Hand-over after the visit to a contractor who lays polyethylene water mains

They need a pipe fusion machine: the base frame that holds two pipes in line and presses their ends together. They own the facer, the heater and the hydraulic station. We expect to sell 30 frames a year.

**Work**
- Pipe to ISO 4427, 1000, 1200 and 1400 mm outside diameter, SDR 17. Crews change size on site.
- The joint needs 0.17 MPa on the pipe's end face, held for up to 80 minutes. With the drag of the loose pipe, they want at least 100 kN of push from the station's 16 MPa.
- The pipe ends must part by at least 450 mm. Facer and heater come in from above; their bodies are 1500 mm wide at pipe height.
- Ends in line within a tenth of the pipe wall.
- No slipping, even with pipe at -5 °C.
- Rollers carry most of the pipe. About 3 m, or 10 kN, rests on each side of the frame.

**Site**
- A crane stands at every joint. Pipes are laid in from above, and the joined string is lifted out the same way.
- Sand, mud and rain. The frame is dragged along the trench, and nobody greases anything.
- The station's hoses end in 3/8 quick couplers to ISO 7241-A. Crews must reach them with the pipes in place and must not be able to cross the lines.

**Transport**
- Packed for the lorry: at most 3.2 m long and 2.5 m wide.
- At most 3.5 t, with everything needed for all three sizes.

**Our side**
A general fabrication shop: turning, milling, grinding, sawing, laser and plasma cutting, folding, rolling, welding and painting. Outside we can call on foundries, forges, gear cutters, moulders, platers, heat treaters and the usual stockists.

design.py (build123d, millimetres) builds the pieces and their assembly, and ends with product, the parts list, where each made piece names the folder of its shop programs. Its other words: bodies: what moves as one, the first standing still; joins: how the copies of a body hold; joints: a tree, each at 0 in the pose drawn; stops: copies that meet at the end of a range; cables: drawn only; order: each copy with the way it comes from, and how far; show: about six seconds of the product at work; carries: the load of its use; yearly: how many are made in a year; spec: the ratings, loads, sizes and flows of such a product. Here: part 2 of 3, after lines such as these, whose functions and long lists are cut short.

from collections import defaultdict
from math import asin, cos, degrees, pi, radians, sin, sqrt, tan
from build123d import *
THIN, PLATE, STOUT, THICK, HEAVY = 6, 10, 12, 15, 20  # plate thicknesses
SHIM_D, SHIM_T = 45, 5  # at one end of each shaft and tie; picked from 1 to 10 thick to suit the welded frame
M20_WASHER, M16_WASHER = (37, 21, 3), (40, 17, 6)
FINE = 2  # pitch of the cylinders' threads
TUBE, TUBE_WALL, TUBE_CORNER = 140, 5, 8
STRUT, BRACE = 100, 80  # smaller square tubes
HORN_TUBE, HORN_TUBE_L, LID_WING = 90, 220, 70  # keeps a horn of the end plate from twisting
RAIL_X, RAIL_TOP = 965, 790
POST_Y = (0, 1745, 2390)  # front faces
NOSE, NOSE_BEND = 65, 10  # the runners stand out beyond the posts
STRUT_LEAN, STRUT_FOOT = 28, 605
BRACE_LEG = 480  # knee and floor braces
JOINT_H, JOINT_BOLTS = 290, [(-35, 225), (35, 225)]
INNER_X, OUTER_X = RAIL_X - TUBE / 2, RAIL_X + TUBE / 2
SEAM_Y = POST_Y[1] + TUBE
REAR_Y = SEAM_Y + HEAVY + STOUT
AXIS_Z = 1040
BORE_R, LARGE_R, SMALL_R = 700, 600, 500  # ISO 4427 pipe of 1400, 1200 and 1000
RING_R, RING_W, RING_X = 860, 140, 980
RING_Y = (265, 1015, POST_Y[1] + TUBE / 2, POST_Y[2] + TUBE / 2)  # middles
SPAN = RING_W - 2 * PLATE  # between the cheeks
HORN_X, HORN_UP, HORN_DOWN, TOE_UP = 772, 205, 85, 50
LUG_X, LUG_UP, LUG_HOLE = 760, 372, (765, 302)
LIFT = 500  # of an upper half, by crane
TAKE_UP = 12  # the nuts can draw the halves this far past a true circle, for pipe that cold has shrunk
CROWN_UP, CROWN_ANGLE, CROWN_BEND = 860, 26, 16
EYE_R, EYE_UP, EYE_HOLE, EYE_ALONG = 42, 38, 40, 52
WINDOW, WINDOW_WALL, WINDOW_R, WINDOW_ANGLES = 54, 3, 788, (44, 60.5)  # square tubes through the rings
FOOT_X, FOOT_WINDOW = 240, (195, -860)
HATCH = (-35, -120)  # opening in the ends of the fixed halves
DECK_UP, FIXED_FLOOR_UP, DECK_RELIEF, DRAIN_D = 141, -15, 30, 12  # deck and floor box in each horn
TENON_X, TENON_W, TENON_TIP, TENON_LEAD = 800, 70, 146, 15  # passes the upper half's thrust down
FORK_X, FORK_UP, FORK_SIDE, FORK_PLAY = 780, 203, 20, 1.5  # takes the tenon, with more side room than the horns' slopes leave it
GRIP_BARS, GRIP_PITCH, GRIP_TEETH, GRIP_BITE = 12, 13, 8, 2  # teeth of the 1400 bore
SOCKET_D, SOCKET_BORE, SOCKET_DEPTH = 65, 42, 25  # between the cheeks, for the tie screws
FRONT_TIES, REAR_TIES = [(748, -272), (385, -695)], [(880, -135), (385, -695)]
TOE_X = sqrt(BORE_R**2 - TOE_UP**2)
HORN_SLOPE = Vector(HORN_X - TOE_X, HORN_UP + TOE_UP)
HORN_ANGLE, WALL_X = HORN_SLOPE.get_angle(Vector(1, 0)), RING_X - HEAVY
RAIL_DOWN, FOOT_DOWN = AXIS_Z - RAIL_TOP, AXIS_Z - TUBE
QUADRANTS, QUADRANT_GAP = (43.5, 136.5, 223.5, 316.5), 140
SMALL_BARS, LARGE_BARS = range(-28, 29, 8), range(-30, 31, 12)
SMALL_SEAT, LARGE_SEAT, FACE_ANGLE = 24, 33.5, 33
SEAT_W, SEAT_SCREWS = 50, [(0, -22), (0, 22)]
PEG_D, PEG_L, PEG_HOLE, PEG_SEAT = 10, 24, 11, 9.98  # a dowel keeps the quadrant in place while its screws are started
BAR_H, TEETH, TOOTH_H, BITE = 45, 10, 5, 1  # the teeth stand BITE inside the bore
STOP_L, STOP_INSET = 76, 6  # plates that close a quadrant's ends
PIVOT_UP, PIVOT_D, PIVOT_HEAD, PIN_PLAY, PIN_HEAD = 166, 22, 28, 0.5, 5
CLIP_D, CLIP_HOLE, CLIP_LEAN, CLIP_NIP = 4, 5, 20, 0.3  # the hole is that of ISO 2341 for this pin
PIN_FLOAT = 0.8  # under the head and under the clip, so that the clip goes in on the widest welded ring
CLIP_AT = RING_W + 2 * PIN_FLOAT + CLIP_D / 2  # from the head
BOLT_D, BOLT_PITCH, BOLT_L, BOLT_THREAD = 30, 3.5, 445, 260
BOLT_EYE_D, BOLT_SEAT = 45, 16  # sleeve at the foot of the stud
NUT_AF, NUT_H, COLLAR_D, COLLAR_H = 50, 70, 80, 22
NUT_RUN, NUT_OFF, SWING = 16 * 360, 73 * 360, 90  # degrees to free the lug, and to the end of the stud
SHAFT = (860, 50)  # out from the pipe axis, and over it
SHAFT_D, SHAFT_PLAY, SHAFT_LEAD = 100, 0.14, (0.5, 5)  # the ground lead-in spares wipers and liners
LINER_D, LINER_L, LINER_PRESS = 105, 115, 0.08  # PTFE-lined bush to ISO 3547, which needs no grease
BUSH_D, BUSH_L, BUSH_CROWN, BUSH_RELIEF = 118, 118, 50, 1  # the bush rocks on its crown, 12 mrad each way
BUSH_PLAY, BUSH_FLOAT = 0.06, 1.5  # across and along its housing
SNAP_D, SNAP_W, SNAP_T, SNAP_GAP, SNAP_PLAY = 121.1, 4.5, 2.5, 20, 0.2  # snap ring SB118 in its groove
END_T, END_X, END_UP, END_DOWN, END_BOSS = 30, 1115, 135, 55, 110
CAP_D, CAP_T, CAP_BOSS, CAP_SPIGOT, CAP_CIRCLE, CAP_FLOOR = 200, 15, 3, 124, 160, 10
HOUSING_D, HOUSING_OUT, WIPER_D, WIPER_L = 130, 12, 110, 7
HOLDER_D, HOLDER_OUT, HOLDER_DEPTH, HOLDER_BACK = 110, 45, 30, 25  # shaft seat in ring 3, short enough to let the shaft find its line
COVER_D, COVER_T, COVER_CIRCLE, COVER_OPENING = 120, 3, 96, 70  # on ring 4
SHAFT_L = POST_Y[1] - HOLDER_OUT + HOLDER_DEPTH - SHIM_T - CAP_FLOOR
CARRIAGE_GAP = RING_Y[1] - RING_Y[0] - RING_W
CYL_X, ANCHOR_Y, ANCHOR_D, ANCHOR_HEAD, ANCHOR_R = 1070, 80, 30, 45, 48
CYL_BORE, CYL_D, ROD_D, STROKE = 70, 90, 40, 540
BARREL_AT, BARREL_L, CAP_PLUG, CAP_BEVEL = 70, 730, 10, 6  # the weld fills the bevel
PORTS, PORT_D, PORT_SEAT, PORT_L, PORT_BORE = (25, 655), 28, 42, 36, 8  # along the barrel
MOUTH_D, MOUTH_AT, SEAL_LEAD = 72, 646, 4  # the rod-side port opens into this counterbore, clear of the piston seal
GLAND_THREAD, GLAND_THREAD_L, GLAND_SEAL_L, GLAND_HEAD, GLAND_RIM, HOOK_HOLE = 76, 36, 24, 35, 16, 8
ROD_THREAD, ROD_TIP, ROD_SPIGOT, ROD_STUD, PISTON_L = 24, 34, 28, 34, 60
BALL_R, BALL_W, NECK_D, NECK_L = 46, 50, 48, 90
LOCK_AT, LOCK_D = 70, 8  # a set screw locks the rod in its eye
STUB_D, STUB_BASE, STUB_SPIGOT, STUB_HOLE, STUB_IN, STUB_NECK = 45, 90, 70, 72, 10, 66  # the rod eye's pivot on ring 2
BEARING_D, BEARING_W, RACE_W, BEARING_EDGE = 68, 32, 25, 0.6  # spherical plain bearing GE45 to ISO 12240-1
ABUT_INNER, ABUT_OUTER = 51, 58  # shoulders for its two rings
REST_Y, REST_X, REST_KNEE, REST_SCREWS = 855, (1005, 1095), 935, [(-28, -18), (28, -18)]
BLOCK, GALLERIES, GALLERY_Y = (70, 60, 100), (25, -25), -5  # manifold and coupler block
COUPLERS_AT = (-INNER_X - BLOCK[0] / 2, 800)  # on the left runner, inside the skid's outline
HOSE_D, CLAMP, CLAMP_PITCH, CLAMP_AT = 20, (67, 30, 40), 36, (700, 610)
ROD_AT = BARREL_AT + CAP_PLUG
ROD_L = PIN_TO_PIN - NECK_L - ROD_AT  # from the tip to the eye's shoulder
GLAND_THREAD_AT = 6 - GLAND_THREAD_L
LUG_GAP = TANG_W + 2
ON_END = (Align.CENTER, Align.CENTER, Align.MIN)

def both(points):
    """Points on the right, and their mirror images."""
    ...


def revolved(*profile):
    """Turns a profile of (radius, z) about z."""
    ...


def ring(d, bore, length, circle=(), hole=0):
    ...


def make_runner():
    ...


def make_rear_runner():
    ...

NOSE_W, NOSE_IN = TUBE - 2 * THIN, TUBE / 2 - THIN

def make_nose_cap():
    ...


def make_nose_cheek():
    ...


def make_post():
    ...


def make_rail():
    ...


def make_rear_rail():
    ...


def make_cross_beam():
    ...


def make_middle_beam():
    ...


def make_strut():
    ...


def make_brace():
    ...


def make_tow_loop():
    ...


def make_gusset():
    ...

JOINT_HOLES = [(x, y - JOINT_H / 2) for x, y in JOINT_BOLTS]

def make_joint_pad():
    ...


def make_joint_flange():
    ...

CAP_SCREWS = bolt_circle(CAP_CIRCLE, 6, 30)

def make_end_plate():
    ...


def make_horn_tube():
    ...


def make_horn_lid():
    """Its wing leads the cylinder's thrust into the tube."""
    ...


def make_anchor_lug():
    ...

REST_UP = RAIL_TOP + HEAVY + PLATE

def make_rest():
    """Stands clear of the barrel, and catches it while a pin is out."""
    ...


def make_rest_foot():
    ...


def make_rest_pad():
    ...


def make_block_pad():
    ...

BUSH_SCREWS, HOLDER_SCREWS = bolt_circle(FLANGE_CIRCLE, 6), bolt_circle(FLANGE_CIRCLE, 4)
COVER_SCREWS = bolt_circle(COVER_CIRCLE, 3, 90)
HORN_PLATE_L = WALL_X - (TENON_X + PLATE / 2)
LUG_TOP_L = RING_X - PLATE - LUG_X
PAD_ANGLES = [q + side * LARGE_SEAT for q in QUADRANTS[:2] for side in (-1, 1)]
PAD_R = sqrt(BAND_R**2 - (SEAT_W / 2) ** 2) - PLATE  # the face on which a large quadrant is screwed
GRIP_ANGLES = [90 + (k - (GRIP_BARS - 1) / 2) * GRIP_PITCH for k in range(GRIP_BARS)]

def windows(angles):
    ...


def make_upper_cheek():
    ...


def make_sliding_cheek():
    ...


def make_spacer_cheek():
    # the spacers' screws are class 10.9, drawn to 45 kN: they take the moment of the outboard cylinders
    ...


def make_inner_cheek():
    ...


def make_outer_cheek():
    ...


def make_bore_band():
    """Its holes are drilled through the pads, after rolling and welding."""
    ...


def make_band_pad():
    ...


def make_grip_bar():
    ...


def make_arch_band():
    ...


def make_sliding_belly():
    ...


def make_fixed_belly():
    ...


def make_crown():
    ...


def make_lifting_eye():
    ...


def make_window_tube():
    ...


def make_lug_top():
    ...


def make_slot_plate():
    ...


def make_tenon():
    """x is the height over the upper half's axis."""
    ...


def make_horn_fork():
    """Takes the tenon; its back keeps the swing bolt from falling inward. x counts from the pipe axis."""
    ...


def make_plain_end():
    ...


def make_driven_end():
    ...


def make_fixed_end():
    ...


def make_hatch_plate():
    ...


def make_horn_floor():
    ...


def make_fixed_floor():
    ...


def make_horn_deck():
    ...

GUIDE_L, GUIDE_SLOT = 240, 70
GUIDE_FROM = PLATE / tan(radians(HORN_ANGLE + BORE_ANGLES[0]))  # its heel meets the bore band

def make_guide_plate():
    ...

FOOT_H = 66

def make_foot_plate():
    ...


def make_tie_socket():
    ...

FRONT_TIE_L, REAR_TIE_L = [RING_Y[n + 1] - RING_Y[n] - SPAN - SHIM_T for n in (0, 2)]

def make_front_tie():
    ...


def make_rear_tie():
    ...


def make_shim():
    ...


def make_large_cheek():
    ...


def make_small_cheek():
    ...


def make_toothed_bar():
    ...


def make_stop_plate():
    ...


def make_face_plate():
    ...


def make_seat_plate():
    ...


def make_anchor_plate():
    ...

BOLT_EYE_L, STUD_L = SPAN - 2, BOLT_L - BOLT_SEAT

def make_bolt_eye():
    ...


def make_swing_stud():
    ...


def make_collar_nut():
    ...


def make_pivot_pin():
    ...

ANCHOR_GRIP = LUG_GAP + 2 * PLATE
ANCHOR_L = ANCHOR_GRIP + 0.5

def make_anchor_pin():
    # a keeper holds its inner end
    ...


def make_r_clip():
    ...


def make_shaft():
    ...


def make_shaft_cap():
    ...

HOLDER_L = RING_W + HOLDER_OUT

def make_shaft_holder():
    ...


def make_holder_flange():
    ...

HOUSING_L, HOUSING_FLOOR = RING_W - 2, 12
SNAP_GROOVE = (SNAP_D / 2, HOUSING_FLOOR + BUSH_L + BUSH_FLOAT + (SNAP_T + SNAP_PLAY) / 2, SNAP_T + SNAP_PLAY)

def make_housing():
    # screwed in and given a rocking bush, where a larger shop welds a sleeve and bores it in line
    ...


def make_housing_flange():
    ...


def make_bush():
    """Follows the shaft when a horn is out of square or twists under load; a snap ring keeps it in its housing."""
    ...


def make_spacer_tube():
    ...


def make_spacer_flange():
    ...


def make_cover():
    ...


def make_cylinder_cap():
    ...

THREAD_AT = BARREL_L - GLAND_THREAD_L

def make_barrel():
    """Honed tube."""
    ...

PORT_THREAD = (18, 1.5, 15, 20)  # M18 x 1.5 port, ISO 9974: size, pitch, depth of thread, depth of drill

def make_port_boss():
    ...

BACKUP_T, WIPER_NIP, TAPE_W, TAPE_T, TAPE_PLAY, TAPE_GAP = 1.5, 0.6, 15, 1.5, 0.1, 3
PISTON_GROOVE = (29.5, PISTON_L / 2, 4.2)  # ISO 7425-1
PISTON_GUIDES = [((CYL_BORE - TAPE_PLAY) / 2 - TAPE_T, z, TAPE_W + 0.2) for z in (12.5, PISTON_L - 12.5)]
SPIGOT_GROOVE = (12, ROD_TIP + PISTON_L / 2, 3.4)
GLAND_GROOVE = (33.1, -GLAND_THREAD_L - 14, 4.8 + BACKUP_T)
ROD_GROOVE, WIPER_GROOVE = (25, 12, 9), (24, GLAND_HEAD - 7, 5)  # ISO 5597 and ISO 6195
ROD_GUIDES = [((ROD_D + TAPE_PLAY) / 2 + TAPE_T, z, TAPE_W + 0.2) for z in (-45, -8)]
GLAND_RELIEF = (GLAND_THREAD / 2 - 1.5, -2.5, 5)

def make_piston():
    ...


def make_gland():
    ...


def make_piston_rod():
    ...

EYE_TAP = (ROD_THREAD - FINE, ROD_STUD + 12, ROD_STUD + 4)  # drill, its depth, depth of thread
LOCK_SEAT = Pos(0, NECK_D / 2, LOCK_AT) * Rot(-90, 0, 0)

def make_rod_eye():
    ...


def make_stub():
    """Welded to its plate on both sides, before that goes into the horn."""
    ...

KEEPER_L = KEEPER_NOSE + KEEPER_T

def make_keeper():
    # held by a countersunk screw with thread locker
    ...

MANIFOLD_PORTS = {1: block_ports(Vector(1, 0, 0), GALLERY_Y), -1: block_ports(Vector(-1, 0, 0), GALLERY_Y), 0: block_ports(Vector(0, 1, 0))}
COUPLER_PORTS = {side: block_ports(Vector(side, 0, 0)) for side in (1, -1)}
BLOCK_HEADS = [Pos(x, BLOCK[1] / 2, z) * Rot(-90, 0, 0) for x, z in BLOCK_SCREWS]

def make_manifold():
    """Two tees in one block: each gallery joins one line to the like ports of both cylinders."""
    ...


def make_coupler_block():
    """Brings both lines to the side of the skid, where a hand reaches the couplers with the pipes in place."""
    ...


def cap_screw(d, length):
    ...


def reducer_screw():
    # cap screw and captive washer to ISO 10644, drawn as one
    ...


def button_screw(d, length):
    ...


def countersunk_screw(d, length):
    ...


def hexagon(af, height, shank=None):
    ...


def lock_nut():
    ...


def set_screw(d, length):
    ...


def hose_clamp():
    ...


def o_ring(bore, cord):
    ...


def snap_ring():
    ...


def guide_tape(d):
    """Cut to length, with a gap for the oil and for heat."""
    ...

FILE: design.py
def piston_seal():
    """A polyurethane ring on its O-ring, at their free sizes."""
    floor = PISTON_GROOVE[0]
    with BuildPart() as seal:
        with BuildSketch(Plane.XZ):
            with Locations((floor + 1.5, 0)):
                Circle(1.9)
            with Locations((floor + 4.5, 0)):
                Rectangle(2.6, 4)
        revolve(axis=Axis.Z)
    return seal.part

def rod_seal():
    """U-cup, with its lips toward the oil."""
    inner, outer, h = ROD_D / 2, ROD_GROOVE[0], ROD_GROOVE[2] - 1
    return revolved((inner + 0.1, 0), (inner + 0.1, 3 - h), (inner - 0.6, 1 - h), (inner + 0.9, -h), ((inner + outer) / 2, 3 - h),
                    (outer - 0.9, -h), (outer + 0.6, 1 - h), (outer, 3 - h), (outer, 0))


def eye_bearing():
    # its two rings don't turn in use, and are drawn as one
    r, w, race, edge = STUB_D / 2, BEARING_W / 2, RACE_W / 2, BEARING_EDGE
    half = [(r, w - edge), (r + edge, w), (ABUT_INNER / 2, w), (ABUT_INNER / 2 + 2, race), (BEARING_D / 2 - 1, race), (BEARING_D / 2, race - 1)]
    return revolved(*half, *[(x, -z) for x, z in half[::-1]])


ELBOW_DROP, ELBOW_REACH, FITTING_AF = 60, 90, 24
ELBOW_TURNS = (80, 0)  # the front elbow is swivelled inward, so that its hose misses the end plate


def make_elbow():
    with BuildPart() as elbow:
        add(hexagon(FITTING_AF, 32, shank=(PORT_THREAD[0], 12)))
        with BuildLine(Plane.XZ) as line:
            FilletPolyline((0, -12), (0, ELBOW_DROP), (ELBOW_REACH, ELBOW_DROP), radius=22)
        with BuildSketch(Plane.XY.offset(-12)):
            Circle(6)
        sweep(path=line.wire())
        with Locations(Pos(ELBOW_REACH, 0, ELBOW_DROP) * Rot(0, -90, 0)):
            Cylinder(11, 42, align=ON_END)
        with BuildSketch(Plane.XY.offset(-12)):
            Circle(PORT_BORE / 2)
        sweep(path=line.wire(), mode=Mode.SUBTRACT)
    return elbow.part


HOSE_END_L = 60


def straight_fitting(d, length):
    with BuildPart() as fitting:
        add(hexagon(FITTING_AF, 14, shank=(PORT_THREAD[0], 12)))
        with Locations((0, 0, 14)):
            Cylinder(d / 2, length - 14, align=ON_END)
        Hole(PORT_BORE / 2)
    return fitting.part


# ---- Layout: where each copy goes, what it is welded to, and the order of assembly

PLACES, JOINS, ORDER, BODIES = defaultdict(list), [], [], {"frame": []}
JOINTS, STOPS, CABLES = [], [], []
X, Y, Z = Vector(1, 0, 0), Vector(0, 1, 0), Vector(0, 0, 1)
SIDES = (1, -1)
HANDS = (Pos(), Rot(0, 180, 0))  # right and left of a ring
FLIPS = (Pos(), Rot(180, 0, 0))


def put(piece, *places):
    """Adds copies of a piece, and gives their names."""
    PLACES[piece] += places
    return [f"{piece}-{len(PLACES[piece]) - k}" for k in reversed(range(len(places)))]


def copies(piece, part):
    return [place * part for place in PLACES[piece]]


def join(these, those, kind="weld"):
    # Welds are MAG fillets and seams. A ring's bands, crown and plates are also welded where their ends meet; not all are listed
    JOINS.extend([a, b, kind] for a in these for b in those)


def step(steps, names, way=None, travel=None, **more):
    steps.append({"put": names, **({"from": list(way), "travel": travel} if way else {}), **more})
    return names


def group(name, steps):
    ORDER.append({"group": name, "steps": steps})
    return ["@" + name]


def members(steps):
    groups = {"@" + g["group"]: g["steps"] for g in ORDER if "group" in g}
    return [m for s in steps for name in s["put"] for m in (members(groups[name]) if name in groups else [name])]


def frame(origin, x_dir, z_dir):
    return Location(Plane(origin, x_dir=x_dir, z_dir=z_dir))


def axis_of(place):
    return Plane(place).z_dir


def across(x, y, heading=0):
    """A plate between the cheeks; its thickness lies to the right of its heading."""
    return Pos(x, y) * Rot(0, 0, heading) * Rot(90, 0, 0)


def screw_in(steps, piece, places, travel):
    return step(steps, put(piece, *places), axis_of(places[0]), travel)


def toothed_band(at, tint=str):
    """A bore band, with its pads and grip bars."""
    steps = []
    strip = step(steps, put(tint("Bore band"), at))
    pads = put(tint("Band pad"), *[at * Rot(0, 0, angle) * across(PAD_R, 0, 90) for angle in PAD_ANGLES])
    bars = put(tint("Grip bar"), *[at * Rot(0, 0, angle) * across(BORE_R - GRIP_BITE, PLATE / 2) for angle in GRIP_ANGLES])
    join(step(steps, pads + bars, axis_of(at), RING_W), strip)
    return group(strip[0].lower(), steps), strip


def sandwich(at, cheek, batches, bore=None, second=None, grouped=()):
    """Welds the bore band and batches of plates onto one cheek, and the second cheek onto them."""
    steps = []
    cheeks = put(cheek, at * Pos(0, 0, -RING_W / 2)) + put(second or cheek, at * Pos(0, 0, SPAN / 2))
    step(steps, cheeks[:1])
    if bore:
        step(steps, bore[0], axis_of(at), RING_W)
        join(bore[1], cheeks)
    for batch in batches:
        join(step(steps, batch, axis_of(at), RING_W), cheeks)
    for weldment, plate in grouped:
        step(steps, weldment, axis_of(at), RING_W)
        join([plate], cheeks)
    step(steps, cheeks[1:], axis_of(at), 30)
    return steps, cheeks


def quadrant(at, large):
    inner, outer = (LARGE_R, BORE_R) if large else (SMALL_R, LARGE_R)
    seat = PAD_R if large else outer
    seats = [at * Rot(0, 0, s * (LARGE_SEAT if large else SMALL_SEAT)) * across(seat, 0, -90) for s in SIDES]
    inset = QUADRANT_GAP / 2 + STOP_INSET
    plates = put("Toothed bar", *[at * Rot(0, 0, a) * across(inner - BITE, THIN / 2) for a in (LARGE_BARS if large else SMALL_BARS)])
    plates += put("Stop plate", *[at * flip * Rot(0, 0, 45) * across(outer - 10 - STOP_L / 2, -inset) for flip in FLIPS])
    seat_plates = put("Seat plate", *seats)
    plates += seat_plates
    if large:
        plates += put("Anchor plate", *[at * Rot(0, 0, s * SMALL_SEAT) * across(inner, 0, 90) for s in SIDES])
    else:
        plates += put("Face plate", *[at * Rot(0, 0, s * FACE_ANGLE) * across(inner, 0, 90) for s in SIDES])
    steps, _ = sandwich(at, "Large cheek" if large else "Small cheek", [plates])
    peg = step(steps, put("Reducer dowel", seats[0] * Pos(0, 0, STOUT - PEG_L)), -axis_of(seats[0]), 30)
    join(peg, seat_plates[:1], "press")
    return group(f"quadrant {len(PLACES['Seat plate']) // 2}", steps), seats


def fit_reducers(steps, at, angles):
    for large in (True, False):
        for angle, flip in zip(angles, FLIPS):  # the dowel lies toward the top or bottom of the ring
            weldment, seats = quadrant(at * Rot(0, 0, angle) * flip, large)
            step(steps, weldment, axis_of(seats[0]), 200)
            for seat in seats:
                screw_in(steps, "Reducer screw", [seat * Pos(x, y, STOUT) for x, y in SEAT_SCREWS], 300)


def lower_half(n):
    at, fixed = RINGS[n], n > 1
    tint = lambda piece: "Fixed " + piece.lower() if fixed else piece
    hands = [at * hand for hand in HANDS]
    horn = lambda piece, place: put(piece, *[hand * place for hand in hands])
    bore = toothed_band(at * Rot(0, 0, 180), tint)
    shell = put(tint("Window tube"), *[hand * windows([-WINDOW_ANGLES[0]])[0] * Pos(0, 0, -SPAN / 2) for hand in hands])
    sockets = [at * Pos(x, y) * HANDS[n % 2] * Pos(0, 0, -SPAN / 2) for x, y in both(REAR_TIES if fixed else FRONT_TIES)]
    shell += put(tint("Tie socket"), *sockets)
    guide = Vector(TOE_X, -TOE_UP) + HORN_SLOPE.normalized() * (GUIDE_FROM + GUIDE_L / 2)
    slopes = horn(tint("Guide plate"), across(guide.X, guide.Y, HORN_ANGLE))
    ends = horn(("Plain end", "Driven end", "Fixed end", "Fixed end")[n], across(WALL_X, 0, 90))
    decks = horn(tint("Horn deck"), across(0, DECK_UP))
    floors = horn("Fixed floor", across(0, FIXED_FLOOR_UP)) if fixed else horn("Horn floor", across(0, PLATE - HORN_DOWN))
    belly = put("Fixed belly", at * Rot(0, 0, 180)) if fixed else horn("Sliding belly", Rot(180, 0, 0))
    rim, grouped = slopes + belly[1:] + horn(tint("Horn fork"), across(0, FORK_UP)), []
    if n == 1:
        for hand, end in zip(hands, ends):
            place, steps = hand * across(WALL_X, SHAFT[1], 90), []
            join(step(steps, [end]), step(steps, put("Stub", place), axis_of(place), 40))
            grouped.append((group(end.lower(), steps), end))
    else:
        rim += ends
    join(slopes, bore[1])
    join(belly[:1], belly[1:])
    for k, (deck, floor, slope, end) in enumerate(zip(decks, floors, slopes, ends)):
        join([deck], [slope, end])
        join([floor], [slope, end] if fixed else [end, belly[k]] + bore[1])
    if fixed:
        rim += horn("Hatch plate", across(RING_X - PLATE, (HATCH[1] - RAIL_DOWN) / 2, 90))
        rim += horn("Foot plate", across(FOOT_X, FOOT_H / 2 - FOOT_DOWN, -90))
    first, second = [("Spacer cheek", "Sliding cheek"), ("Sliding cheek", "Spacer cheek"), ("Inner cheek", None), ("Outer cheek", None)][n]
    steps, cheeks = sandwich(at, first, [shell + decks + floors, belly[:1], rim], bore, second, grouped)
    return steps, cheeks, ends, [socket * Pos(0, 0, SPAN - SOCKET_DEPTH) for socket in sockets]

def upper_half(n):
    at = RINGS[n] * Pos(0, -TAKE_UP)
    hands = [at * hand for hand in HANDS]
    lug = lambda piece, place: put(piece, *[hand * place for hand in hands])
    shell = put("Window tube", *[hand * w * Pos(0, 0, -SPAN / 2) for hand in hands for w in windows(WINDOW_ANGLES)])
    soles = lug("Slot plate", across(WALL_X - HORN_PLATE_L / 2, HORN_UP + TAKE_UP + PLATE))
    tenons = lug("Tenon", across(TENON_X - PLATE / 2, 0, 90))
    tops, crown = lug("Lug top", across(LUG_X + LUG_TOP_L / 2, LUG_UP)), put("Crown", at)
    steps, cheeks = sandwich(at, "Upper cheek", [shell + soles + tops + crown, tenons + lug("Arch band", Pos())], toothed_band(at))
    for tenon, sole, top in zip(tenons, soles, tops):
        join([tenon], [sole, top])
    eyes = lug("Lifting eye", Rot(0, 0, -CROWN_ANGLE) * Pos(-EYE_ALONG, RING_R, -HEAVY / 2))
    join(step(steps, eyes, Z, 30), crown)
    fit_reducers(steps, at, QUADRANTS[:2])
    BODIES[f"upper {n + 1}"] = members(steps)
    return group(f"upper {n + 1}", steps), cheeks, tops


def clamp(n, lower_cheeks, ends):
    """Swing bolts, the upper half, and the nuts that draw it down."""
    base = "carriage" if n < 2 else "frame"
    pivots = [RINGS[n] * hand * Pos(SHAFT[0], PIVOT_UP) for hand in HANDS]
    names = [f"{n + 1} {side}" for side in ("right", "left")]
    for pivot, name in zip(pivots, names):
        eye = put("Bolt eye", pivot * Rot(0, 0, 90) * Pos(0, 0, -BOLT_EYE_L / 2))
        stud = put("Swing stud", pivot * across(0, BOLT_SEAT, 180))
        join(eye, stud)
        BODIES["bolt " + name] = eye + stud
        steps = []
        step(steps, eye)
        step(steps, stud, Z, 30)
        out = Plane(pivot).x_dir
        step(ORDER, group("bolt " + name, steps), (out + 2 * Z).normalized(), 100)
        seat = frame(pivot.position, out * cos(radians(CLIP_LEAN)) - Z * sin(radians(CLIP_LEAN)), -Y)
        head = seat * Pos(0, 0, -RING_W / 2 - PIN_FLOAT)
        clip_at = head * Pos(0, 0, CLIP_AT) * Rot(180 * (out.X < 0), 0, 0)
        pin = step(ORDER, put("Pivot pin", head), Y, 160)
        clip = step(ORDER, put("R-clip", clip_at), Plane(seat).x_dir, 50)
        join(clip, pin, "clamp")
        BODIES[base] += pin + clip
    half, cheeks, tops = upper_half(n)
    step(ORDER, half, Z, 600)
    for pivot, name, top, end in zip(pivots, names, tops, ends):
        nut = step(ORDER, put("Collar nut", pivot * across(0, LUG_UP - TAKE_UP - PIVOT_UP, 180)), Z, 260)
        BODIES["nut " + name] = nut
        stud = BODIES["bolt " + name][1]
        JOINTS.append({"name": "swing " + name, "type": "hinge", "on": base, "moves": "bolt " + name, "at": list(pivot.position),
                       "axis": list(Z.cross(Plane(pivot).x_dir)), "range": [0, SWING], "after": {"nut " + name: NUT_RUN}, "holds_by": [nut[0], top]})
        JOINTS.append({"name": "nut " + name, "type": "screw", "on": "bolt " + name, "moves": "nut " + name, "at": list(pivot.position),
                       "axis": [0, 0, 1], "pitch": BOLT_PITCH, "range": [0, NUT_OFF], "comes_out": True})
        STOPS.append({"joint": "swing " + name, "at": SWING, "between": [stud, end]})
        STOPS.append({"joint": "nut " + name, "at": 0, "between": [nut[0], top]})
    free = {**{"nut " + name: NUT_RUN for name in names}, **{"swing " + name: SWING for name in names}}
    JOINTS.append({"name": f"lift {n + 1}", "type": "slide", "on": base, "moves": f"upper {n + 1}", "at": list(RINGS[n].position),
                   "axis": [0, 0, 1], "range": [0, LIFT], "after": free, "comes_out": True, "lifts_off": True})
    STOPS.append({"joint": f"lift {n + 1}", "at": 0, "between": [cheeks[0], lower_cheeks[0]]})


def floor_braces(steps, y, way, beam, runners):
    """Two braces that run from a cross beam's face at y, along way, to the runners."""
    for side, runner_copy in zip(SIDES, runners):
        origin = (side * (INNER_X - BRACE_LEG + BRACE / sqrt(2)), y, TUBE / 2)
        join(step(steps, put("Brace", frame(origin, (-side, way, 0), (side, way, 0))), Z, 150), [beam, runner_copy])


def nose_caps(steps, places, runners):
    caps = []
    for place, runner_copy in zip(places, runners):
        at = place * Rot(90, 0, 0)
        cheeks = put("Nose cheek", at * Pos(0, 0, NOSE_W / 2), at * Pos(0, 0, -TUBE / 2))
        cap = step(steps, put("Nose cap", at), -axis_of(place), 80)
        join(step(steps, cheeks, -axis_of(place), 80), cap + [runner_copy])
        join(cap, [runner_copy])
        caps += cap
    return caps


def joint_plates(y):
    """Lower right, lower left, upper right, upper left."""
    return [frame((side * RAIL_X, y, z), way, Y) for z, way in ((JOINT_H / 2, -X), (RAIL_TOP - JOINT_H / 2, X)) for side in SIDES]


def stand_ring(steps, n, rails, beam):
    half, cheeks, ends, sockets = lower_half(n)
    step(steps, group(f"lower {n + 1}", half), Z, 700)
    join(cheeks, rails + [beam])
    return cheeks, ends, sockets


def main_skid():
    places = [frame((side * RAIL_X, -NOSE, TUBE / 2), Z, Y) for side in SIDES]
    runners = step(ORDER, put("Runner", *places))
    beams = put("Cross beam", *[frame((-INNER_X, y + TUBE / 2, TUBE / 2), Z, X) for y in POST_Y[:2]])
    middle = put("Middle beam", frame((-INNER_X, SEAM_Y / 2, TUBE / 2), Z, X))
    join(step(ORDER, beams + middle, Z, 150), runners)
    noses = nose_caps(ORDER, places, runners)
    floor_braces(ORDER, TUBE, 1, beams[0], runners)
    floor_braces(ORDER, POST_Y[1], -1, beams[1], runners)
    for at, tube in ((MANIFOLD_AT, beams[0]), (BLOCK_AT, runners[1])):
        pad = at * across(0, -BLOCK[1] / 2)
        join(step(ORDER, put("Block pad", pad), -axis_of(pad), 40), [tube])
    rails, fronts, knees = [], [], []
    pads = put("Joint pad", *joint_plates(SEAM_Y))
    for k, side in enumerate(SIDES):
        x, lean = side * RAIL_X, radians(STRUT_LEAN)
        posts = put("Post", frame((x, TUBE / 2, TUBE), -Y, Z), frame((x, POST_Y[1] + TUBE / 2, TUBE), Y, Z))
        struts = put("Strut", *[frame((x, y, TUBE), (0, way * cos(lean), sin(lean)), (0, -way * sin(lean), cos(lean)))
                                for y, way in ((STRUT_FOOT, 1), (SEAM_Y - STRUT_FOOT, -1))])
        join(step(ORDER, posts + struts, Z, 100), [runners[k]])
        rail = step(ORDER, put("Rail", frame((x, TUBE / 2, RAIL_TOP - TUBE / 2), Z, Y)), Z, 200)
        join(rail, posts + struts)
        knee = put("Brace", frame((side * (INNER_X - BRACE_LEG + BRACE / sqrt(2)), BRACE / 2, TUBE), (-side, 0, 1), (side, 0, 1)))
        join(step(ORDER, knee, -Y, 150), [beams[0], posts[0]])
        join(step(ORDER, put("Tow loop", frame((x + HEAVY / 2, 0, TUBE), -Y, -X)), Z - Y, 100), [noses[k], posts[0]])
        join(step(ORDER, pads[k::2], Y, 50), posts[1:])
        join(pads[k:k + 1], [runners[k]])
        join(step(ORDER, put("Rest pad", Pos(x, REST_Y, RAIL_TOP)), Z, 50), rail)
        rails, fronts, knees = rails + rail, fronts + posts[:1], knees + knee
    plate = step(ORDER, put("End plate", frame((0, END_T, AXIS_Z), X, -Y)), -Y, 200)
    join(plate, beams[:1] + rails + fronts + knees)
    for side, rail in zip(SIDES, rails):
        foot = Pos(side * (INNER_X + HORN_TUBE / 2), END_T + HORN_TUBE / 2, RAIL_TOP)
        tube = step(ORDER, put("Horn tube", foot), Y, 100)
        join(tube, plate + [rail])
        lid = foot * Pos(0, 0, HORN_TUBE_L + HEAVY * (side < 0)) * HANDS[side < 0]
        join(step(ORDER, put("Horn lid", lid), Y, 100), plate + tube)
    lugs = [frame((side * CYL_X + x, ANCHOR_Y, AXIS_Z + SHAFT[1]), Y, X) for side in SIDES for x in (LUG_GAP / 2, -LUG_GAP / 2 - PLATE)]
    join(step(ORDER, put("Anchor lug", *lugs), Y, 50), plate)
    return stand_ring(ORDER, 2, rails, beams[1])


def fit_ties(steps, piece, places, front_sockets, half, rear_sockets):
    """Screws ties to the ring in front, shims their rear ends, and screws the next ring onto them."""
    def tighten(sockets):
        screw_in(steps, "Tie washer", sockets, 50)
        screw_in(steps, "Tie screw", [socket * Pos(0, 0, M20_WASHER[2]) for socket in sockets], 170)

    step(steps, put(piece, *places), Y, 50)
    tighten(front_sockets)
    step(steps, put("Shim", *[place * Pos(0, 0, -SHIM_T) for place in places]), Y, 20)
    step(steps, half, Y, 100)
    tighten(rear_sockets)


def flanged_sleeve(piece, place, flange, flange_at):
    """Welds a flange onto a sleeve."""
    steps = []
    sleeve = step(steps, put(piece, place))
    join(step(steps, put(flange, place * Pos(0, 0, flange_at)), -axis_of(place), 40), sleeve)
    return steps, sleeve


def rear_section(front_sockets):
    steps, rails, y = [], [], POST_Y[2]
    places = [frame((side * RAIL_X, y + TUBE + NOSE, TUBE / 2), Z, -Y) for side in SIDES]
    runners = step(steps, put("Rear runner", *places))
    beam = step(steps, put("Cross beam", frame((-INNER_X, y + TUBE / 2, TUBE / 2), Z, X)), Z, 150)
    join(beam, runners)
    nose_caps(steps, places, runners)
    floor_braces(steps, y, -1, beam[0], runners)
    joints = joint_plates(SEAM_Y + HEAVY)
    flanges = put("Joint flange", *joints)
    for k, side in enumerate(SIDES):
        x = side * RAIL_X
        post = step(steps, put("Post", frame((x, y + TUBE / 2, TUBE), Y, Z)), Z, 100)
        rail = step(steps, put("Rear rail", frame((x, REAR_Y, RAIL_TOP - TUBE / 2), Z, Y)), Z, 200)
        join(post, rail + [runners[k]])
        gussets = put("Gusset", frame((x + HEAVY / 2, y, TUBE), -Y, -X), frame((x - HEAVY / 2, y, RAIL_TOP - TUBE), -Y, X))
        join(step(steps, gussets, X * side, 150), post)
        step(steps, flanges[k::2], -Y, 50)
        for gusset, flange, tube in zip(gussets, flanges[k::2], [runners[k]] + rail):
            join([gusset, flange], [tube])
        rails += rail
    cheeks, ends, sockets = stand_ring(steps, 3, rails, beam[0])
    section = group("rear section", steps)
    fit_ties(ORDER, "Rear tie", [RINGS[2] * Pos(x, y, -SPAN / 2 - REAR_TIE_L) for x, y in both(REAR_TIES)], front_sockets, section, sockets)
    bolts = [place * Pos(x, y, STOUT) for place in joints for x, y in JOINT_HOLES]
    screw_in(ORDER, "Joint washer", bolts, 20)
    screw_in(ORDER, "Joint bolt", [place * Pos(0, 0, M16_WASHER[2]) for place in bolts], 45)
    covers = [RINGS[3] * Pos(x, y, RING_W / 2) for x, y in both([SHAFT])]
    step(ORDER, put("Cover", *covers), -Y, 30)
    screw_in(ORDER, "Cover screw", [place * Pos(x, y, COVER_T) for place in covers for x, y in COVER_SCREWS], 30)
    return cheeks, ends


def carriage():
    halves = []
    for n in (0, 1):
        steps, cheeks, ends, sockets = lower_half(n)
        faces = [RINGS[n] * HANDS[n] * Pos(x, y, RING_W / 2) for x, y in both([SHAFT])]  # on the outer cheek
        for face in faces:
            inward, out, bush_steps = face * FLIPS[1], axis_of(face), []
            middle = inward * Pos(0, 0, HOUSING_FLOOR + (BUSH_FLOAT + BUSH_L) / 2)
            bush = step(bush_steps, put("Bush", middle * Pos(0, 0, -BUSH_L / 2)))
            join(step(bush_steps, put("Bush liner", middle * Pos(0, 0, -LINER_L / 2)), -out, 130), bush, "press")
            unit, housing = flanged_sleeve("Housing", inward, "Housing flange", -THIN)
            step(unit, group(bush[0].lower(), bush_steps), -out, 130)
            step(unit, put("Snap ring", inward * Pos(0, 0, SNAP_GROOVE[1] - SNAP_T / 2)), -out, 20)
            join(step(unit, put("Shaft wiper", inward * Pos(0, 0, 1 - HOUSING_OUT)), out, 20), housing, "press")
            step(steps, group(housing[0].lower(), unit), out, 160)
        screw_in(steps, "Housing screw", [face * Pos(x, y, THIN) for face in faces for x, y in BUSH_SCREWS], 30)
        halves.append((group(f"lower {n + 1}", steps), cheeks, ends, sockets))
    steps, screws = [], ([], [])
    step(steps, halves[0][0])
    for k, (x, y) in enumerate(both([SHAFT])):
        faces = [RINGS[n] * Pos(x, y) * HANDS[1 - n] * Pos(0, 0, RING_W / 2) for n in (0, 1)]
        tube, flanges, spacer = put("Spacer tube", faces[0]), put("Spacer flange", *faces), []
        step(spacer, tube)
        for flange, face, ring_screws in zip(flanges, faces, screws):
            join(step(spacer, [flange], -axis_of(face), 30), tube)
            ring_screws += [face * Pos(u, v, THICK) for u, v in BUSH_SCREWS]
        step(steps, group(f"spacer {k + 1}", spacer), Y, 50)
    for place in screws[0]:
        screw_in(steps, "Flange screw", [place], CARRIAGE_GAP / 2)
    ties = [RINGS[1] * Pos(x, y, SPAN / 2 + SHIM_T) for x, y in both(FRONT_TIES)]
    fit_ties(steps, "Front tie", ties, halves[0][3], halves[1][0], halves[1][3])
    for place in screws[1]:
        screw_in(steps, "Flange screw", [place], CARRIAGE_GAP / 2)
    for n in (0, 1):
        fit_reducers(steps, RINGS[n], QUADRANTS[2:])
    BODIES["carriage"] = members(steps)
    step(ORDER, group("carriage", steps), Z, 1200)
    return [half[1:3] for half in halves]


def guides():
    for x, y in both([SHAFT]):
        back = RINGS[2] * Pos(x, y, -RING_W / 2)
        steps, holder = flanged_sleeve("Shaft holder", back, "Holder flange", -THICK)
        step(ORDER, group(holder[0].lower(), steps), Y, 200)
        screw_in(ORDER, "Holder flange screw", [back * Pos(u, v, -THICK) * FLIPS[1] for u, v in HOLDER_SCREWS], 60)
        step(ORDER, put("Shim", back * Pos(0, 0, HOLDER_L - HOLDER_DEPTH)), -Y, 50)
        front = frame((x, 0, AXIS_Z + y), X, Y)
        step(ORDER, put("Shaft", front * Pos(0, 0, CAP_FLOOR)), -Y, SHAFT_L + 50)
        step(ORDER, put("Shaft cap", front), -Y, 50)
        face = frame((x, -CAP_T, AXIS_Z + y), X, -Y)
        screw_in(ORDER, "Cap screw", [face * Pos(u, v) for u, v in CAP_SCREWS], 50)
        step(ORDER, put("Shaft washer", face * Pos(0, 0, CAP_BOSS)), -Y, 20)
        screw_in(ORDER, "Shaft screw", [face * Pos(0, 0, CAP_BOSS + M20_WASHER[2])], 70)
        screw_in(ORDER, "Holder screw", [back * Pos(0, 0, -HOLDER_BACK) * FLIPS[1]], 240)


def fit_keeper(end):
    return step(ORDER, put("Keeper", end), axis_of(end), 20) + screw_in(ORDER, "Keeper screw", [end * Pos(0, 0, KEEPER_L)], 50)


def cylinder(side):
    out, z = X * side, AXIS_Z + SHAFT[1]
    at = frame((side * CYL_X, ANCHOR_Y, z), X, Y)
    along = lambda s: at * Pos(0, 0, s)
    foot, rest = Pos(side * RAIL_X, REST_Y, RAIL_TOP + HEAVY), []
    plate = put("Rest", frame((side * RAIL_X, REST_Y + 15 + side * PLATE / 2, REST_UP), out, out.cross(Z)))
    join(step(rest, put("Rest foot", foot)), step(rest, plate, Z, 30))
    step(ORDER, group(f"rest {side}", rest), Z, 30)
    screw_in(ORDER, "Rest screw", [foot * Pos(x, y, PLATE) for x, y in REST_SCREWS], 40)

    head, gland_at, piston_at = [], along(BARREL_AT + BARREL_L), along(ROD_AT + ROD_TIP)
    gland = step(head, put("Gland", gland_at))
    _, middle, width = GLAND_GROOVE
    step(head, put("Gland back-up", gland_at * Pos(0, 0, middle + width / 2 - BACKUP_T)), -Y, 60)
    step(head, put("Gland seal", gland_at * Pos(0, 0, middle - BACKUP_T / 2)), -Y, 60)
    for _, middle, _ in ROD_GUIDES:
        step(head, put("Rod guide", gland_at * Pos(0, 0, middle - TAPE_W / 2)), Y, 100)
    step(head, put("Rod seal", gland_at * Pos(0, 0, ROD_GROOVE[1] + ROD_GROOVE[2] / 2)), Y, 60)
    step(head, put("Rod wiper", gland_at * Pos(0, 0, WIPER_GROOVE[1] - WIPER_GROOVE[2] / 2)), Y, 20)
    end_steps, eye_at = [], frame((side * CYL_X, RING_Y[1], z), -out, -Y)
    eye = step(end_steps, put("Rod eye", eye_at))
    join(step(end_steps, put("Eye bearing", eye_at * Rot(0, 90, 0)), -out, 60), eye, "press")

    # The eye goes on before the piston, so that its flats hold the rod while the piston nut is tightened.
    ram = []
    rod = step(ram, put("Piston rod", along(ROD_AT)))
    step(ram, group(f"head {side}", head), Y, 180)
    step(ram, group(f"eye {side}", end_steps), Y, 50)
    step(ram, put("Spigot seal", along(ROD_AT + SPIGOT_GROOVE[1])), -Y, 70)
    piston = step(ram, put("Piston", piston_at), -Y, 100)
    step(ram, put("Piston nut", piston_at * FLIPS[1]), -Y, 40)
    screw_in(ram, "Set screw", [eye_at * LOCK_SEAT], 20)
    step(ram, put("Piston seal", piston_at * Pos(0, 0, PISTON_GROOVE[1])), -Y, 70)
    for _, middle, _ in PISTON_GUIDES[::-1]:
        step(ram, put("Piston guide", piston_at * Pos(0, 0, middle - TAPE_W / 2)), -Y, 100)
    steps, tube = [], along(BARREL_AT) * Rot(0, 0, 90)
    ports = [tube * Pos(PORT_SEAT, 0, s) * Rot(0, 90, 0) for s in PORTS]
    barrel = step(steps, put("Barrel", tube))
    cap = step(steps, put("Cylinder cap", at), -Y, 30)
    join(cap + step(steps, put("Port boss", *ports), -Z, 20), barrel)
    step(steps, group(f"ram {side}", ram), Y, BARREL_L)
    elbows = [place * Pos(0, 0, PORT_L) * Rot(0, 0, side * turn) for place, turn in zip(ports, ELBOW_TURNS)]
    step(ORDER, group(f"cylinder {side}", steps), out, 150, turn={"at": [0, RING_Y[1], z], "axis": [-1, 0, 0], "angle": 8})
    step(ORDER, put("Elbow", *elbows), -Z, 20)
    end = frame((side * (CYL_X + BEARING_W / 2), RING_Y[1], z), Y, out)
    keeper = fit_keeper(end)
    seat = frame((side * (CYL_X + ANCHOR_GRIP / 2), ANCHOR_Y, z), Z, -out)
    step(ORDER, put("Anchor pin", seat), out, 90)
    fit_keeper(seat * Pos(0, 0, ANCHOR_L))
    BODIES["carriage"] += [name for name in members(ram) if name not in members(head)] + keeper
    STOPS.append({"joint": "feed", "at": 0, "between": rod + cap})
    STOPS.append({"joint": "feed", "at": STROKE, "between": piston + gland})

    fittings = [MANIFOLD_AT * place for place in MANIFOLD_PORTS[side]]
    step(ORDER, put("Hose end", *fittings), out, 20)
    for k, (elbow, fitting) in enumerate(zip(elbows, fittings)):
        start, finish = elbow * Pos(ELBOW_REACH, 0, ELBOW_DROP), fitting * Pos(0, 0, HOSE_END_L)
        # the hoses run down behind the end plate
        jaws = CLAMPS[side] * Pos(side * (k - 0.5) * CLAMP_PITCH, 0, CLAMP[2] / 2)
        sag = [((side * CYL_X, 280, 910), -Y), ((side * 950, 160, 905), -out)] * k
        hose((start.position, Plane(start).x_dir), *sag, ((side * (785 + 30 * k), 115 + 20 * k, 790 - 10 * k), -out - 2.5 * Z - Y),
             (jaws.position, DOWNHILL[side]), ((side * 330, 140, 240 - 50 * k), -out - 0.9 * Z + 0.25 * Y), (finish.position, -out))

def hose(*route):
    # 3/8 hose to EN 857 2SC in a wear sleeve, bent to 90 mm at the least; drawn as a cable, without its bore
    CABLES.append({"d": HOSE_D, "finish": "black rubber", "through": [["frame", list(p), list(way.normalized())] for p, way in route]})


def supply():
    """Two lines from the couplers for the hydraulic station to the manifold."""
    for piece, at in (("Manifold", MANIFOLD_AT), ("Coupler block", BLOCK_AT)):
        step(ORDER, put(piece, at), Plane(at).y_dir, 30)
        screw_in(ORDER, "Block screw", [at * head for head in BLOCK_HEADS], 90)
    inlets = [MANIFOLD_AT * place for place in MANIFOLD_PORTS[0]]
    inner, outer = [[BLOCK_AT * place for place in COUPLER_PORTS[side]] for side in SIDES]
    # one plug and one socket, so that the lines can't be crossed
    for piece, places in (("Hose end", inlets), ("Hose end", inner), ("Coupler", outer[:1]), ("Coupler socket", outer[1:])):
        screw_in(ORDER, piece, places, 20)
    step(ORDER, put("Hose clamp", *CLAMPS.values()), Y, 50)
    screw_in(ORDER, "Clamp screw", [place * Pos(0, 0, CLAMP[2]) for place in CLAMPS.values()], 60)
    for inlet, outlet in zip(inlets, inner):
        start, finish = [(place * Pos(0, 0, HOSE_END_L)).position for place in (inlet, outlet)]
        hose((start, Y), ((-420, finish.Y, start.Z), -X), (finish, -X))


RINGS = [frame((0, y, AXIS_Z), X, -Y) for y in RING_Y]
MANIFOLD_AT = Pos(0, TUBE + HEAVY + BLOCK[1] / 2, TUBE / 2)
BLOCK_AT = Pos(*COUPLERS_AT, TUBE + HEAVY + BLOCK[1] / 2) * Rot(90, 0, 0)
DOWNHILL = {side: (-X * side - 1.3 * Z).normalized() for side in SIDES}
CLAMPS = {side: frame((side * CLAMP_AT[0], END_T, CLAMP_AT[1]), DOWNHILL[side].cross(Y), Y) for side in SIDES}
inner_cheeks, inner_ends, inner_sockets = main_skid()
lowers = [(inner_cheeks, inner_ends), rear_section(inner_sockets)]
supply()
lowers = carriage() + lowers
guides()
for side in SIDES:
    cylinder(side)
for n in (2, 3):
    fit_reducers(ORDER, RINGS[n], QUADRANTS[2:])
for n, lower in enumerate(lowers):
    clamp(n, *lower)
JOINTS.insert(0, {"name": "feed", "type": "slide", "on": "frame", "moves": "carriage", "at": [SHAFT[0], RING_Y[0], AXIS_Z + SHAFT[1]],
                  "axis": [0, 1, 0], "range": [0, STROKE]})

if __name__ == "__main__":
    assembly = Compound(children=[
        *copies("Runner", make_runner()),  # Runner
        *copies("Rear runner", make_rear_runner()),  # Rear runner
        *copies("Nose cap", make_nose_cap()),  # Nose cap
        *copies("Nose cheek", make_nose_cheek()),  # Nose cheek
        *copies("Post", make_post()),  # Post
        *copies("Rail", make_rail()),  # Rail
        *copies("Rear rail", make_rear_rail()),  # Rear rail
        *copies("Cross beam", make_cross_beam()),  # Cross beam
        *copies("Middle beam", make_middle_beam()),  # Middle beam
        *copies("Strut", make_strut()),  # Strut
        *copies("Brace", make_brace()),  # Brace
        *copies("Tow loop", make_tow_loop()),  # Tow loop
        *copies("Gusset", make_gusset()),  # Gusset
        *copies("Joint pad", make_joint_pad()),  # Joint pad
        *copies("Joint flange", make_joint_flange()),  # Joint flange
        *copies("End plate", make_end_plate()),  # End plate
        *copies("Horn tube", make_horn_tube()),  # Horn tube
        *copies("Horn lid", make_horn_lid()),  # Horn lid
        *copies("Anchor lug", make_anchor_lug()),  # Anchor lug
        *copies("Rest pad", make_rest_pad()),  # Rest pad
        *copies("Block pad", make_block_pad()),  # Block pad
        *copies("Manifold", make_manifold()),  # Manifold
        *copies("Coupler block", make_coupler_block()),  # Coupler block
        *copies("Inner cheek", make_inner_cheek()),  # Inner cheek
        *copies("Outer cheek", make_outer_cheek()),  # Outer cheek
        *copies("Fixed belly", make_fixed_belly()),  # Fixed belly
        *copies("Fixed end", make_fixed_end()),  # Fixed end
        *copies("Fixed floor", make_fixed_floor()),  # Fixed floor
        *copies("Hatch plate", make_hatch_plate()),  # Hatch plate
        *copies("Foot plate", make_foot_plate()),  # Foot plate
        *copies("Large cheek", make_large_cheek()),  # Large cheek
        *copies("Small cheek", make_small_cheek()),  # Small cheek
        *copies("Toothed bar", make_toothed_bar()),  # Toothed bar
        *copies("Stop plate", make_stop_plate()),  # Stop plate
        *copies("Face plate", make_face_plate()),  # Face plate
        *copies("Seat plate", make_seat_plate()),  # Seat plate
        *copies("Anchor plate", make_anchor_plate()),  # Anchor plate
        *copies("Upper cheek", make_upper_cheek()),  # Upper cheek
        *copies("Sliding cheek", make_sliding_cheek()),  # Sliding cheek
        *copies("Spacer cheek", make_spacer_cheek()),  # Spacer cheek
        *copies("Bore band", make_bore_band()),  # Bore band
        *copies("Band pad", make_band_pad()),  # Band pad
        *copies("Grip bar", make_grip_bar()),  # Grip bar
        *copies("Arch band", make_arch_band()),  # Arch band
        *copies("Sliding belly", make_sliding_belly()),  # Sliding belly
        *copies("Crown", make_crown()),  # Crown
        *copies("Lifting eye", make_lifting_eye()),  # Lifting eye
        *copies("Window tube", make_window_tube()),  # Window tube
        *copies("Lug top", make_lug_top()),  # Lug top
        *copies("Slot plate", make_slot_plate()),  # Slot plate
        *copies("Tenon", make_tenon()),  # Tenon
        *copies("Horn deck", make_horn_deck()),  # Horn deck
        *copies("Horn fork", make_horn_fork()),  # Horn fork
        *copies("Plain end", make_plain_end()),  # Plain end
        *copies("Driven end", make_driven_end()),  # Driven end
        *copies("Horn floor", make_horn_floor()),  # Horn floor
        *copies("Guide plate", make_guide_plate()),  # Guide plate
        *copies("Tie socket", make_tie_socket()),  # Tie socket
        *copies("Stub", make_stub()),  # Stub
        *copies("Spacer tube", make_spacer_tube()),  # Spacer tube
        *copies("Spacer flange", make_spacer_flange()),  # Spacer flange
        *copies("Rest", make_rest()),  # Rest
        *copies("Rest foot", make_rest_foot()),  # Rest foot
        *copies("Bolt eye", make_bolt_eye()),  # Bolt eye
        *copies("Swing stud", make_swing_stud()),  # Swing stud
        *copies("Collar nut", make_collar_nut()),  # Collar nut
        *copies("Pivot pin", make_pivot_pin()),  # Pivot pin
        *copies("Anchor pin", make_anchor_pin()),  # Anchor pin
        *copies("Front tie", make_front_tie()),  # Front tie
        *copies("Rear tie", make_rear_tie()),  # Rear tie
        *copies("Shim", make_shim()),  # Shim
        *copies("Shaft", make_shaft()),  # Shaft
        *copies("Shaft cap", make_shaft_cap()),  # Shaft cap
        *copies("Shaft holder", make_shaft_holder()),  # Shaft holder
        *copies("Holder flange", make_holder_flange()),  # Holder flange
        *copies("Housing", make_housing()),  # Housing
        *copies("Housing flange", make_housing_flange()),  # Housing flange
        *copies("Bush", make_bush()),  # Bush
        *copies("Cover", make_cover()),  # Cover
        *copies("Cylinder cap", make_cylinder_cap()),  # Cylinder cap
        *copies("Barrel", make_barrel()),  # Barrel
        *copies("Port boss", make_port_boss()),  # Port boss
        *copies("Piston", make_piston()),  # Piston
        *copies("Gland", make_gland()),  # Gland
        *copies("Piston rod", make_piston_rod()),  # Piston rod
        *copies("Rod eye", make_rod_eye()),  # Rod eye
        *copies("Keeper", make_keeper()),  # Keeper
        *copies("Fixed bore band", make_bore_band()),  # Fixed bore band
        *copies("Fixed band pad", make_band_pad()),  # Fixed band pad
        *copies("Fixed grip bar", make_grip_bar()),  # Fixed grip bar
        *copies("Fixed horn deck", make_horn_deck()),  # Fixed horn deck
        *copies("Fixed horn fork", make_horn_fork()),  # Fixed horn fork
        *copies("Fixed window tube", make_window_tube()),  # Fixed window tube
        *copies("Fixed guide plate", make_guide_plate()),  # Fixed guide plate
        *copies("Fixed tie socket", make_tie_socket()),  # Fixed tie socket
        *copies("Reducer screw", reducer_screw()),  # Reducer screw
        *copies("Reducer dowel", ring(PEG_D, 0, PEG_L)),  # Reducer dowel
        *copies("Tie screw", cap_screw(20, 130)),  # Tie screw
        *copies("Tie washer", ring(*M20_WASHER)),  # Tie washer
        *copies("Joint bolt", hexagon(24, 10, shank=(16, 35))),  # Joint bolt
        *copies("Joint washer", ring(*M16_WASHER)),  # Joint washer
        *copies("Cover screw", button_screw(8, 12)),  # Cover screw
        *copies("Housing screw", button_screw(10, 16)),  # Housing screw
        *copies("Flange screw", cap_screw(12, 25)),  # Flange screw
        *copies("Cap screw", cap_screw(12, 40)),  # Cap screw
        *copies("Shaft washer", ring(*M20_WASHER)),  # Shaft washer
        *copies("Shaft screw", cap_screw(20, 60)),  # Shaft screw
        *copies("Holder screw", cap_screw(20, 220)),  # Holder screw
        *copies("Holder flange screw", cap_screw(10, 25)),  # Holder flange screw
        *copies("Set screw", set_screw(LOCK_D, 12)),  # Set screw
        *copies("Rest screw", cap_screw(10, 25)),  # Rest screw
        *copies("Block screw", cap_screw(10, 70)),  # Block screw
        *copies("Clamp screw", cap_screw(8, 50)),  # Clamp screw
        *copies("Keeper screw", countersunk_screw(12, 40)),  # Keeper screw
        *copies("Piston nut", lock_nut()),  # Piston nut
        *copies("Piston seal", piston_seal()),  # Piston seal
        *copies("Spigot seal", o_ring(24, 2.5)),  # Spigot seal
        *copies("Gland seal", o_ring(66, 3.5)),  # Gland seal
        *copies("Rod seal", rod_seal()),  # Rod seal
        *copies("Gland back-up", ring(MOUTH_D, 2 * GLAND_GROOVE[0], BACKUP_T)),  # Gland back-up
        *copies("Piston guide", guide_tape(CYL_BORE - TAPE_PLAY)),  # Piston guide
        *copies("Rod guide", guide_tape(2 * ROD_GUIDES[0][0])),  # Rod guide
        *copies("Rod wiper", ring(2 * WIPER_GROOVE[0], ROD_D - WIPER_NIP, WIPER_GROOVE[2])),  # Rod wiper
        *copies("Shaft wiper", ring(WIPER_D + 0.2, SHAFT_D - WIPER_NIP, WIPER_L)),  # Shaft wiper
        *copies("Bush liner", ring(LINER_D + LINER_PRESS, SHAFT_D + SHAFT_PLAY, LINER_L)),  # Bush liner
        *copies("Snap ring", snap_ring()),  # Snap ring
        *copies("Eye bearing", eye_bearing()),  # Eye bearing
        *copies("R-clip", make_r_clip()),  # R-clip
        *copies("Elbow", make_elbow()),  # Elbow
        *copies("Hose end", straight_fitting(22, HOSE_END_L)),  # Hose end
        *copies("Hose clamp", hose_clamp()),  # Hose clamp
        *copies("Coupler", straight_fitting(17.3, 45)),  # Coupler
        *copies("Coupler socket", straight_fitting(35, 62)),  # Coupler socket
    ])

YELLOW, BLACK, BLUE, ZINC = "#f5b800 paint", "#2a2a2d paint", "#1c3f7c paint", "zinc steel"
S235, S355, C45 = "mild steel S235", "structural steel S355", "steel C45"


def made(material, finish, *names, **more):
    return {name: {"folder": name.lower().replace(" ", "_"), "material": material, "finish": finish, **more} for name in names}


def thread(male, d, pitch, start, end):
    return {"male": male, "d": d, "pitch": pitch, "from": [0, 0, start], "to": [0, 0, end]}


PIECES = {
    **made(S235, YELLOW,
        "Runner", "Rear runner", "Nose cap", "Nose cheek", "Cross beam", "Middle beam", "Strut", "Brace", "Tow loop", "Gusset",
        "Joint pad", "Rest pad", "Block pad", "Large cheek", "Small cheek", "Toothed bar", "Stop plate", "Face plate"),
    **made(S355, YELLOW,
        "Post", "Rail", "Rear rail", "Joint flange", "End plate", "Horn tube", "Horn lid", "Anchor lug", "Inner cheek", "Outer cheek",
        "Fixed belly", "Fixed end", "Fixed floor", "Hatch plate", "Foot plate", "Seat plate", "Anchor plate"),
    **made(S355, BLACK,
        "Upper cheek", "Sliding cheek", "Spacer cheek", "Bore band", "Band pad", "Grip bar", "Arch band", "Sliding belly", "Lifting eye",
        "Window tube", "Lug top", "Slot plate", "Tenon", "Plain end", "Driven end", "Horn floor", "Horn deck", "Horn fork", "Guide plate",
        "Tie socket", "Stub", "Spacer tube", "Spacer flange", "Rest", "Rest foot"),
    **made(S355, "blackened steel", "Bolt eye", "Housing", "Housing flange"),
    **made(S355, "blackened steel", "Swing stud", threads=[thread(True, BOLT_D, BOLT_PITCH, STUD_L - BOLT_THREAD, STUD_L)]),
    **made(C45, ZINC, "Collar nut", threads=[thread(False, BOLT_D, BOLT_PITCH, 0, NUT_H)]),
    **made("alloy steel 42CrMo4", ZINC, "Pivot pin", "Anchor pin"),  # bar is bought quenched and tempered
    **made(C45, ZINC, "Front tie", "Rear tie", "Shaft cap"),
    **made(S355, ZINC, "Shaft holder", "Holder flange"),
    **made(S235, BLACK, "Crown"),
    **made(S235, ZINC, "Cover", "Shim", "Manifold", "Coupler block"),
    **made("hardened shaft steel", "chrome", "Shaft"),
    **made(S355, BLUE, "Cylinder cap", "Port boss", "Keeper"),
    **made(S355, BLUE, "Barrel", threads=[thread(False, GLAND_THREAD, FINE, THREAD_AT, BARREL_L)]),
    **made("cast iron", "cast iron", "Piston", "Bush"),
    **made("cast iron", BLUE, "Gland", threads=[thread(True, GLAND_THREAD, FINE, GLAND_THREAD_AT, -GLAND_RELIEF[2])]),
    **made("hardened shaft steel", "chrome", "Piston rod",
           threads=[thread(True, ROD_THREAD, FINE, 0, ROD_TIP), thread(True, ROD_THREAD, FINE, ROD_L + 4, ROD_L + ROD_STUD)]),
    **made(C45, BLUE, "Rod eye", threads=[thread(False, ROD_THREAD, FINE, NECK_L - EYE_TAP[2], NECK_L)]),
    **{name: {"bought": size, "finish": finish} for name, size, finish in [
        ("Tie screw", "ISO4762 M20x130", "blackened steel"),
        ("Joint bolt", "ISO4017 M16x35", ZINC), ("Cover screw", "ISO7380 M8x12", ZINC), ("Housing screw", "ISO7380 M10x16", ZINC),
        ("Flange screw", "ISO4762 M12x25", "blackened steel"), ("Cap screw", "ISO4762 M12x40", "blackened steel"),
        ("Shaft washer", "ISO7089 M20", ZINC), ("Shaft screw", "ISO4762 M20x60", "blackened steel"),
        ("Holder screw", "ISO4762 M20x220", "blackened steel"), ("Rest screw", "ISO4762 M10x25", ZINC),
        ("Keeper screw", "ISO10642 M12x40", BLUE), ("Tie washer", "ISO7089 M20", ZINC), ("Reducer dowel", "ISO2338 10x24", "steel"),
        ("Block screw", "ISO4762 M10x70", ZINC), ("Clamp screw", "ISO4762 M8x50", ZINC),
        ("Holder flange screw", "ISO4762 M10x25", "blackened steel"), ("Set screw", "ISO4026 M8x12", "blackened steel")]},
    **{name: {"bought": size, "material": "rubber NBR", "finish": "black rubber"} for name, size in [
        ("Spigot seal", "ORING 24x2.5"), ("Gland seal", "ORING 66x3.5"), ("Gland back-up", "back-up ring 66.2 x 72 x 1.5, NBR 90"),
        ("Rod wiper", "rod wiper 40 x 48 x 5, NBR"), ("Shaft wiper", "cased wiper 100 x 110 x 7, NBR")]},
    **{name: {"bought": size, "material": "TPU", "finish": "blue plastic"} for name, size in [
        ("Piston seal", "double-acting piston seal 70 x 59 x 4.2, polyurethane on NBR, 250 bar"), ("Rod seal", "U-cup rod seal 40 x 50 x 8, polyurethane, 400 bar")]},
    **{name: {"bought": "guide tape 15 x 1.5, bronze-filled PTFE", "material": "PTFE", "finish": "brown plastic", "flexible": True}
       for name in ("Piston guide", "Rod guide")},
    "Bush liner": {"bought": "wrapped bush ISO 3547 100 x 105 x 115, PTFE on bronze", "material": "bronze", "finish": "bronze"},
    "Snap ring": {"bought": "snap ring for bores SB118, 4.5 x 2.5", "material": "spring steel", "finish": "blackened steel", "flexible": True},
    "Eye bearing": {"bought": "spherical plain bearing GE45 UK, 45 x 68 x 32, PTFE-lined", "material": "steel", "finish": "steel"},
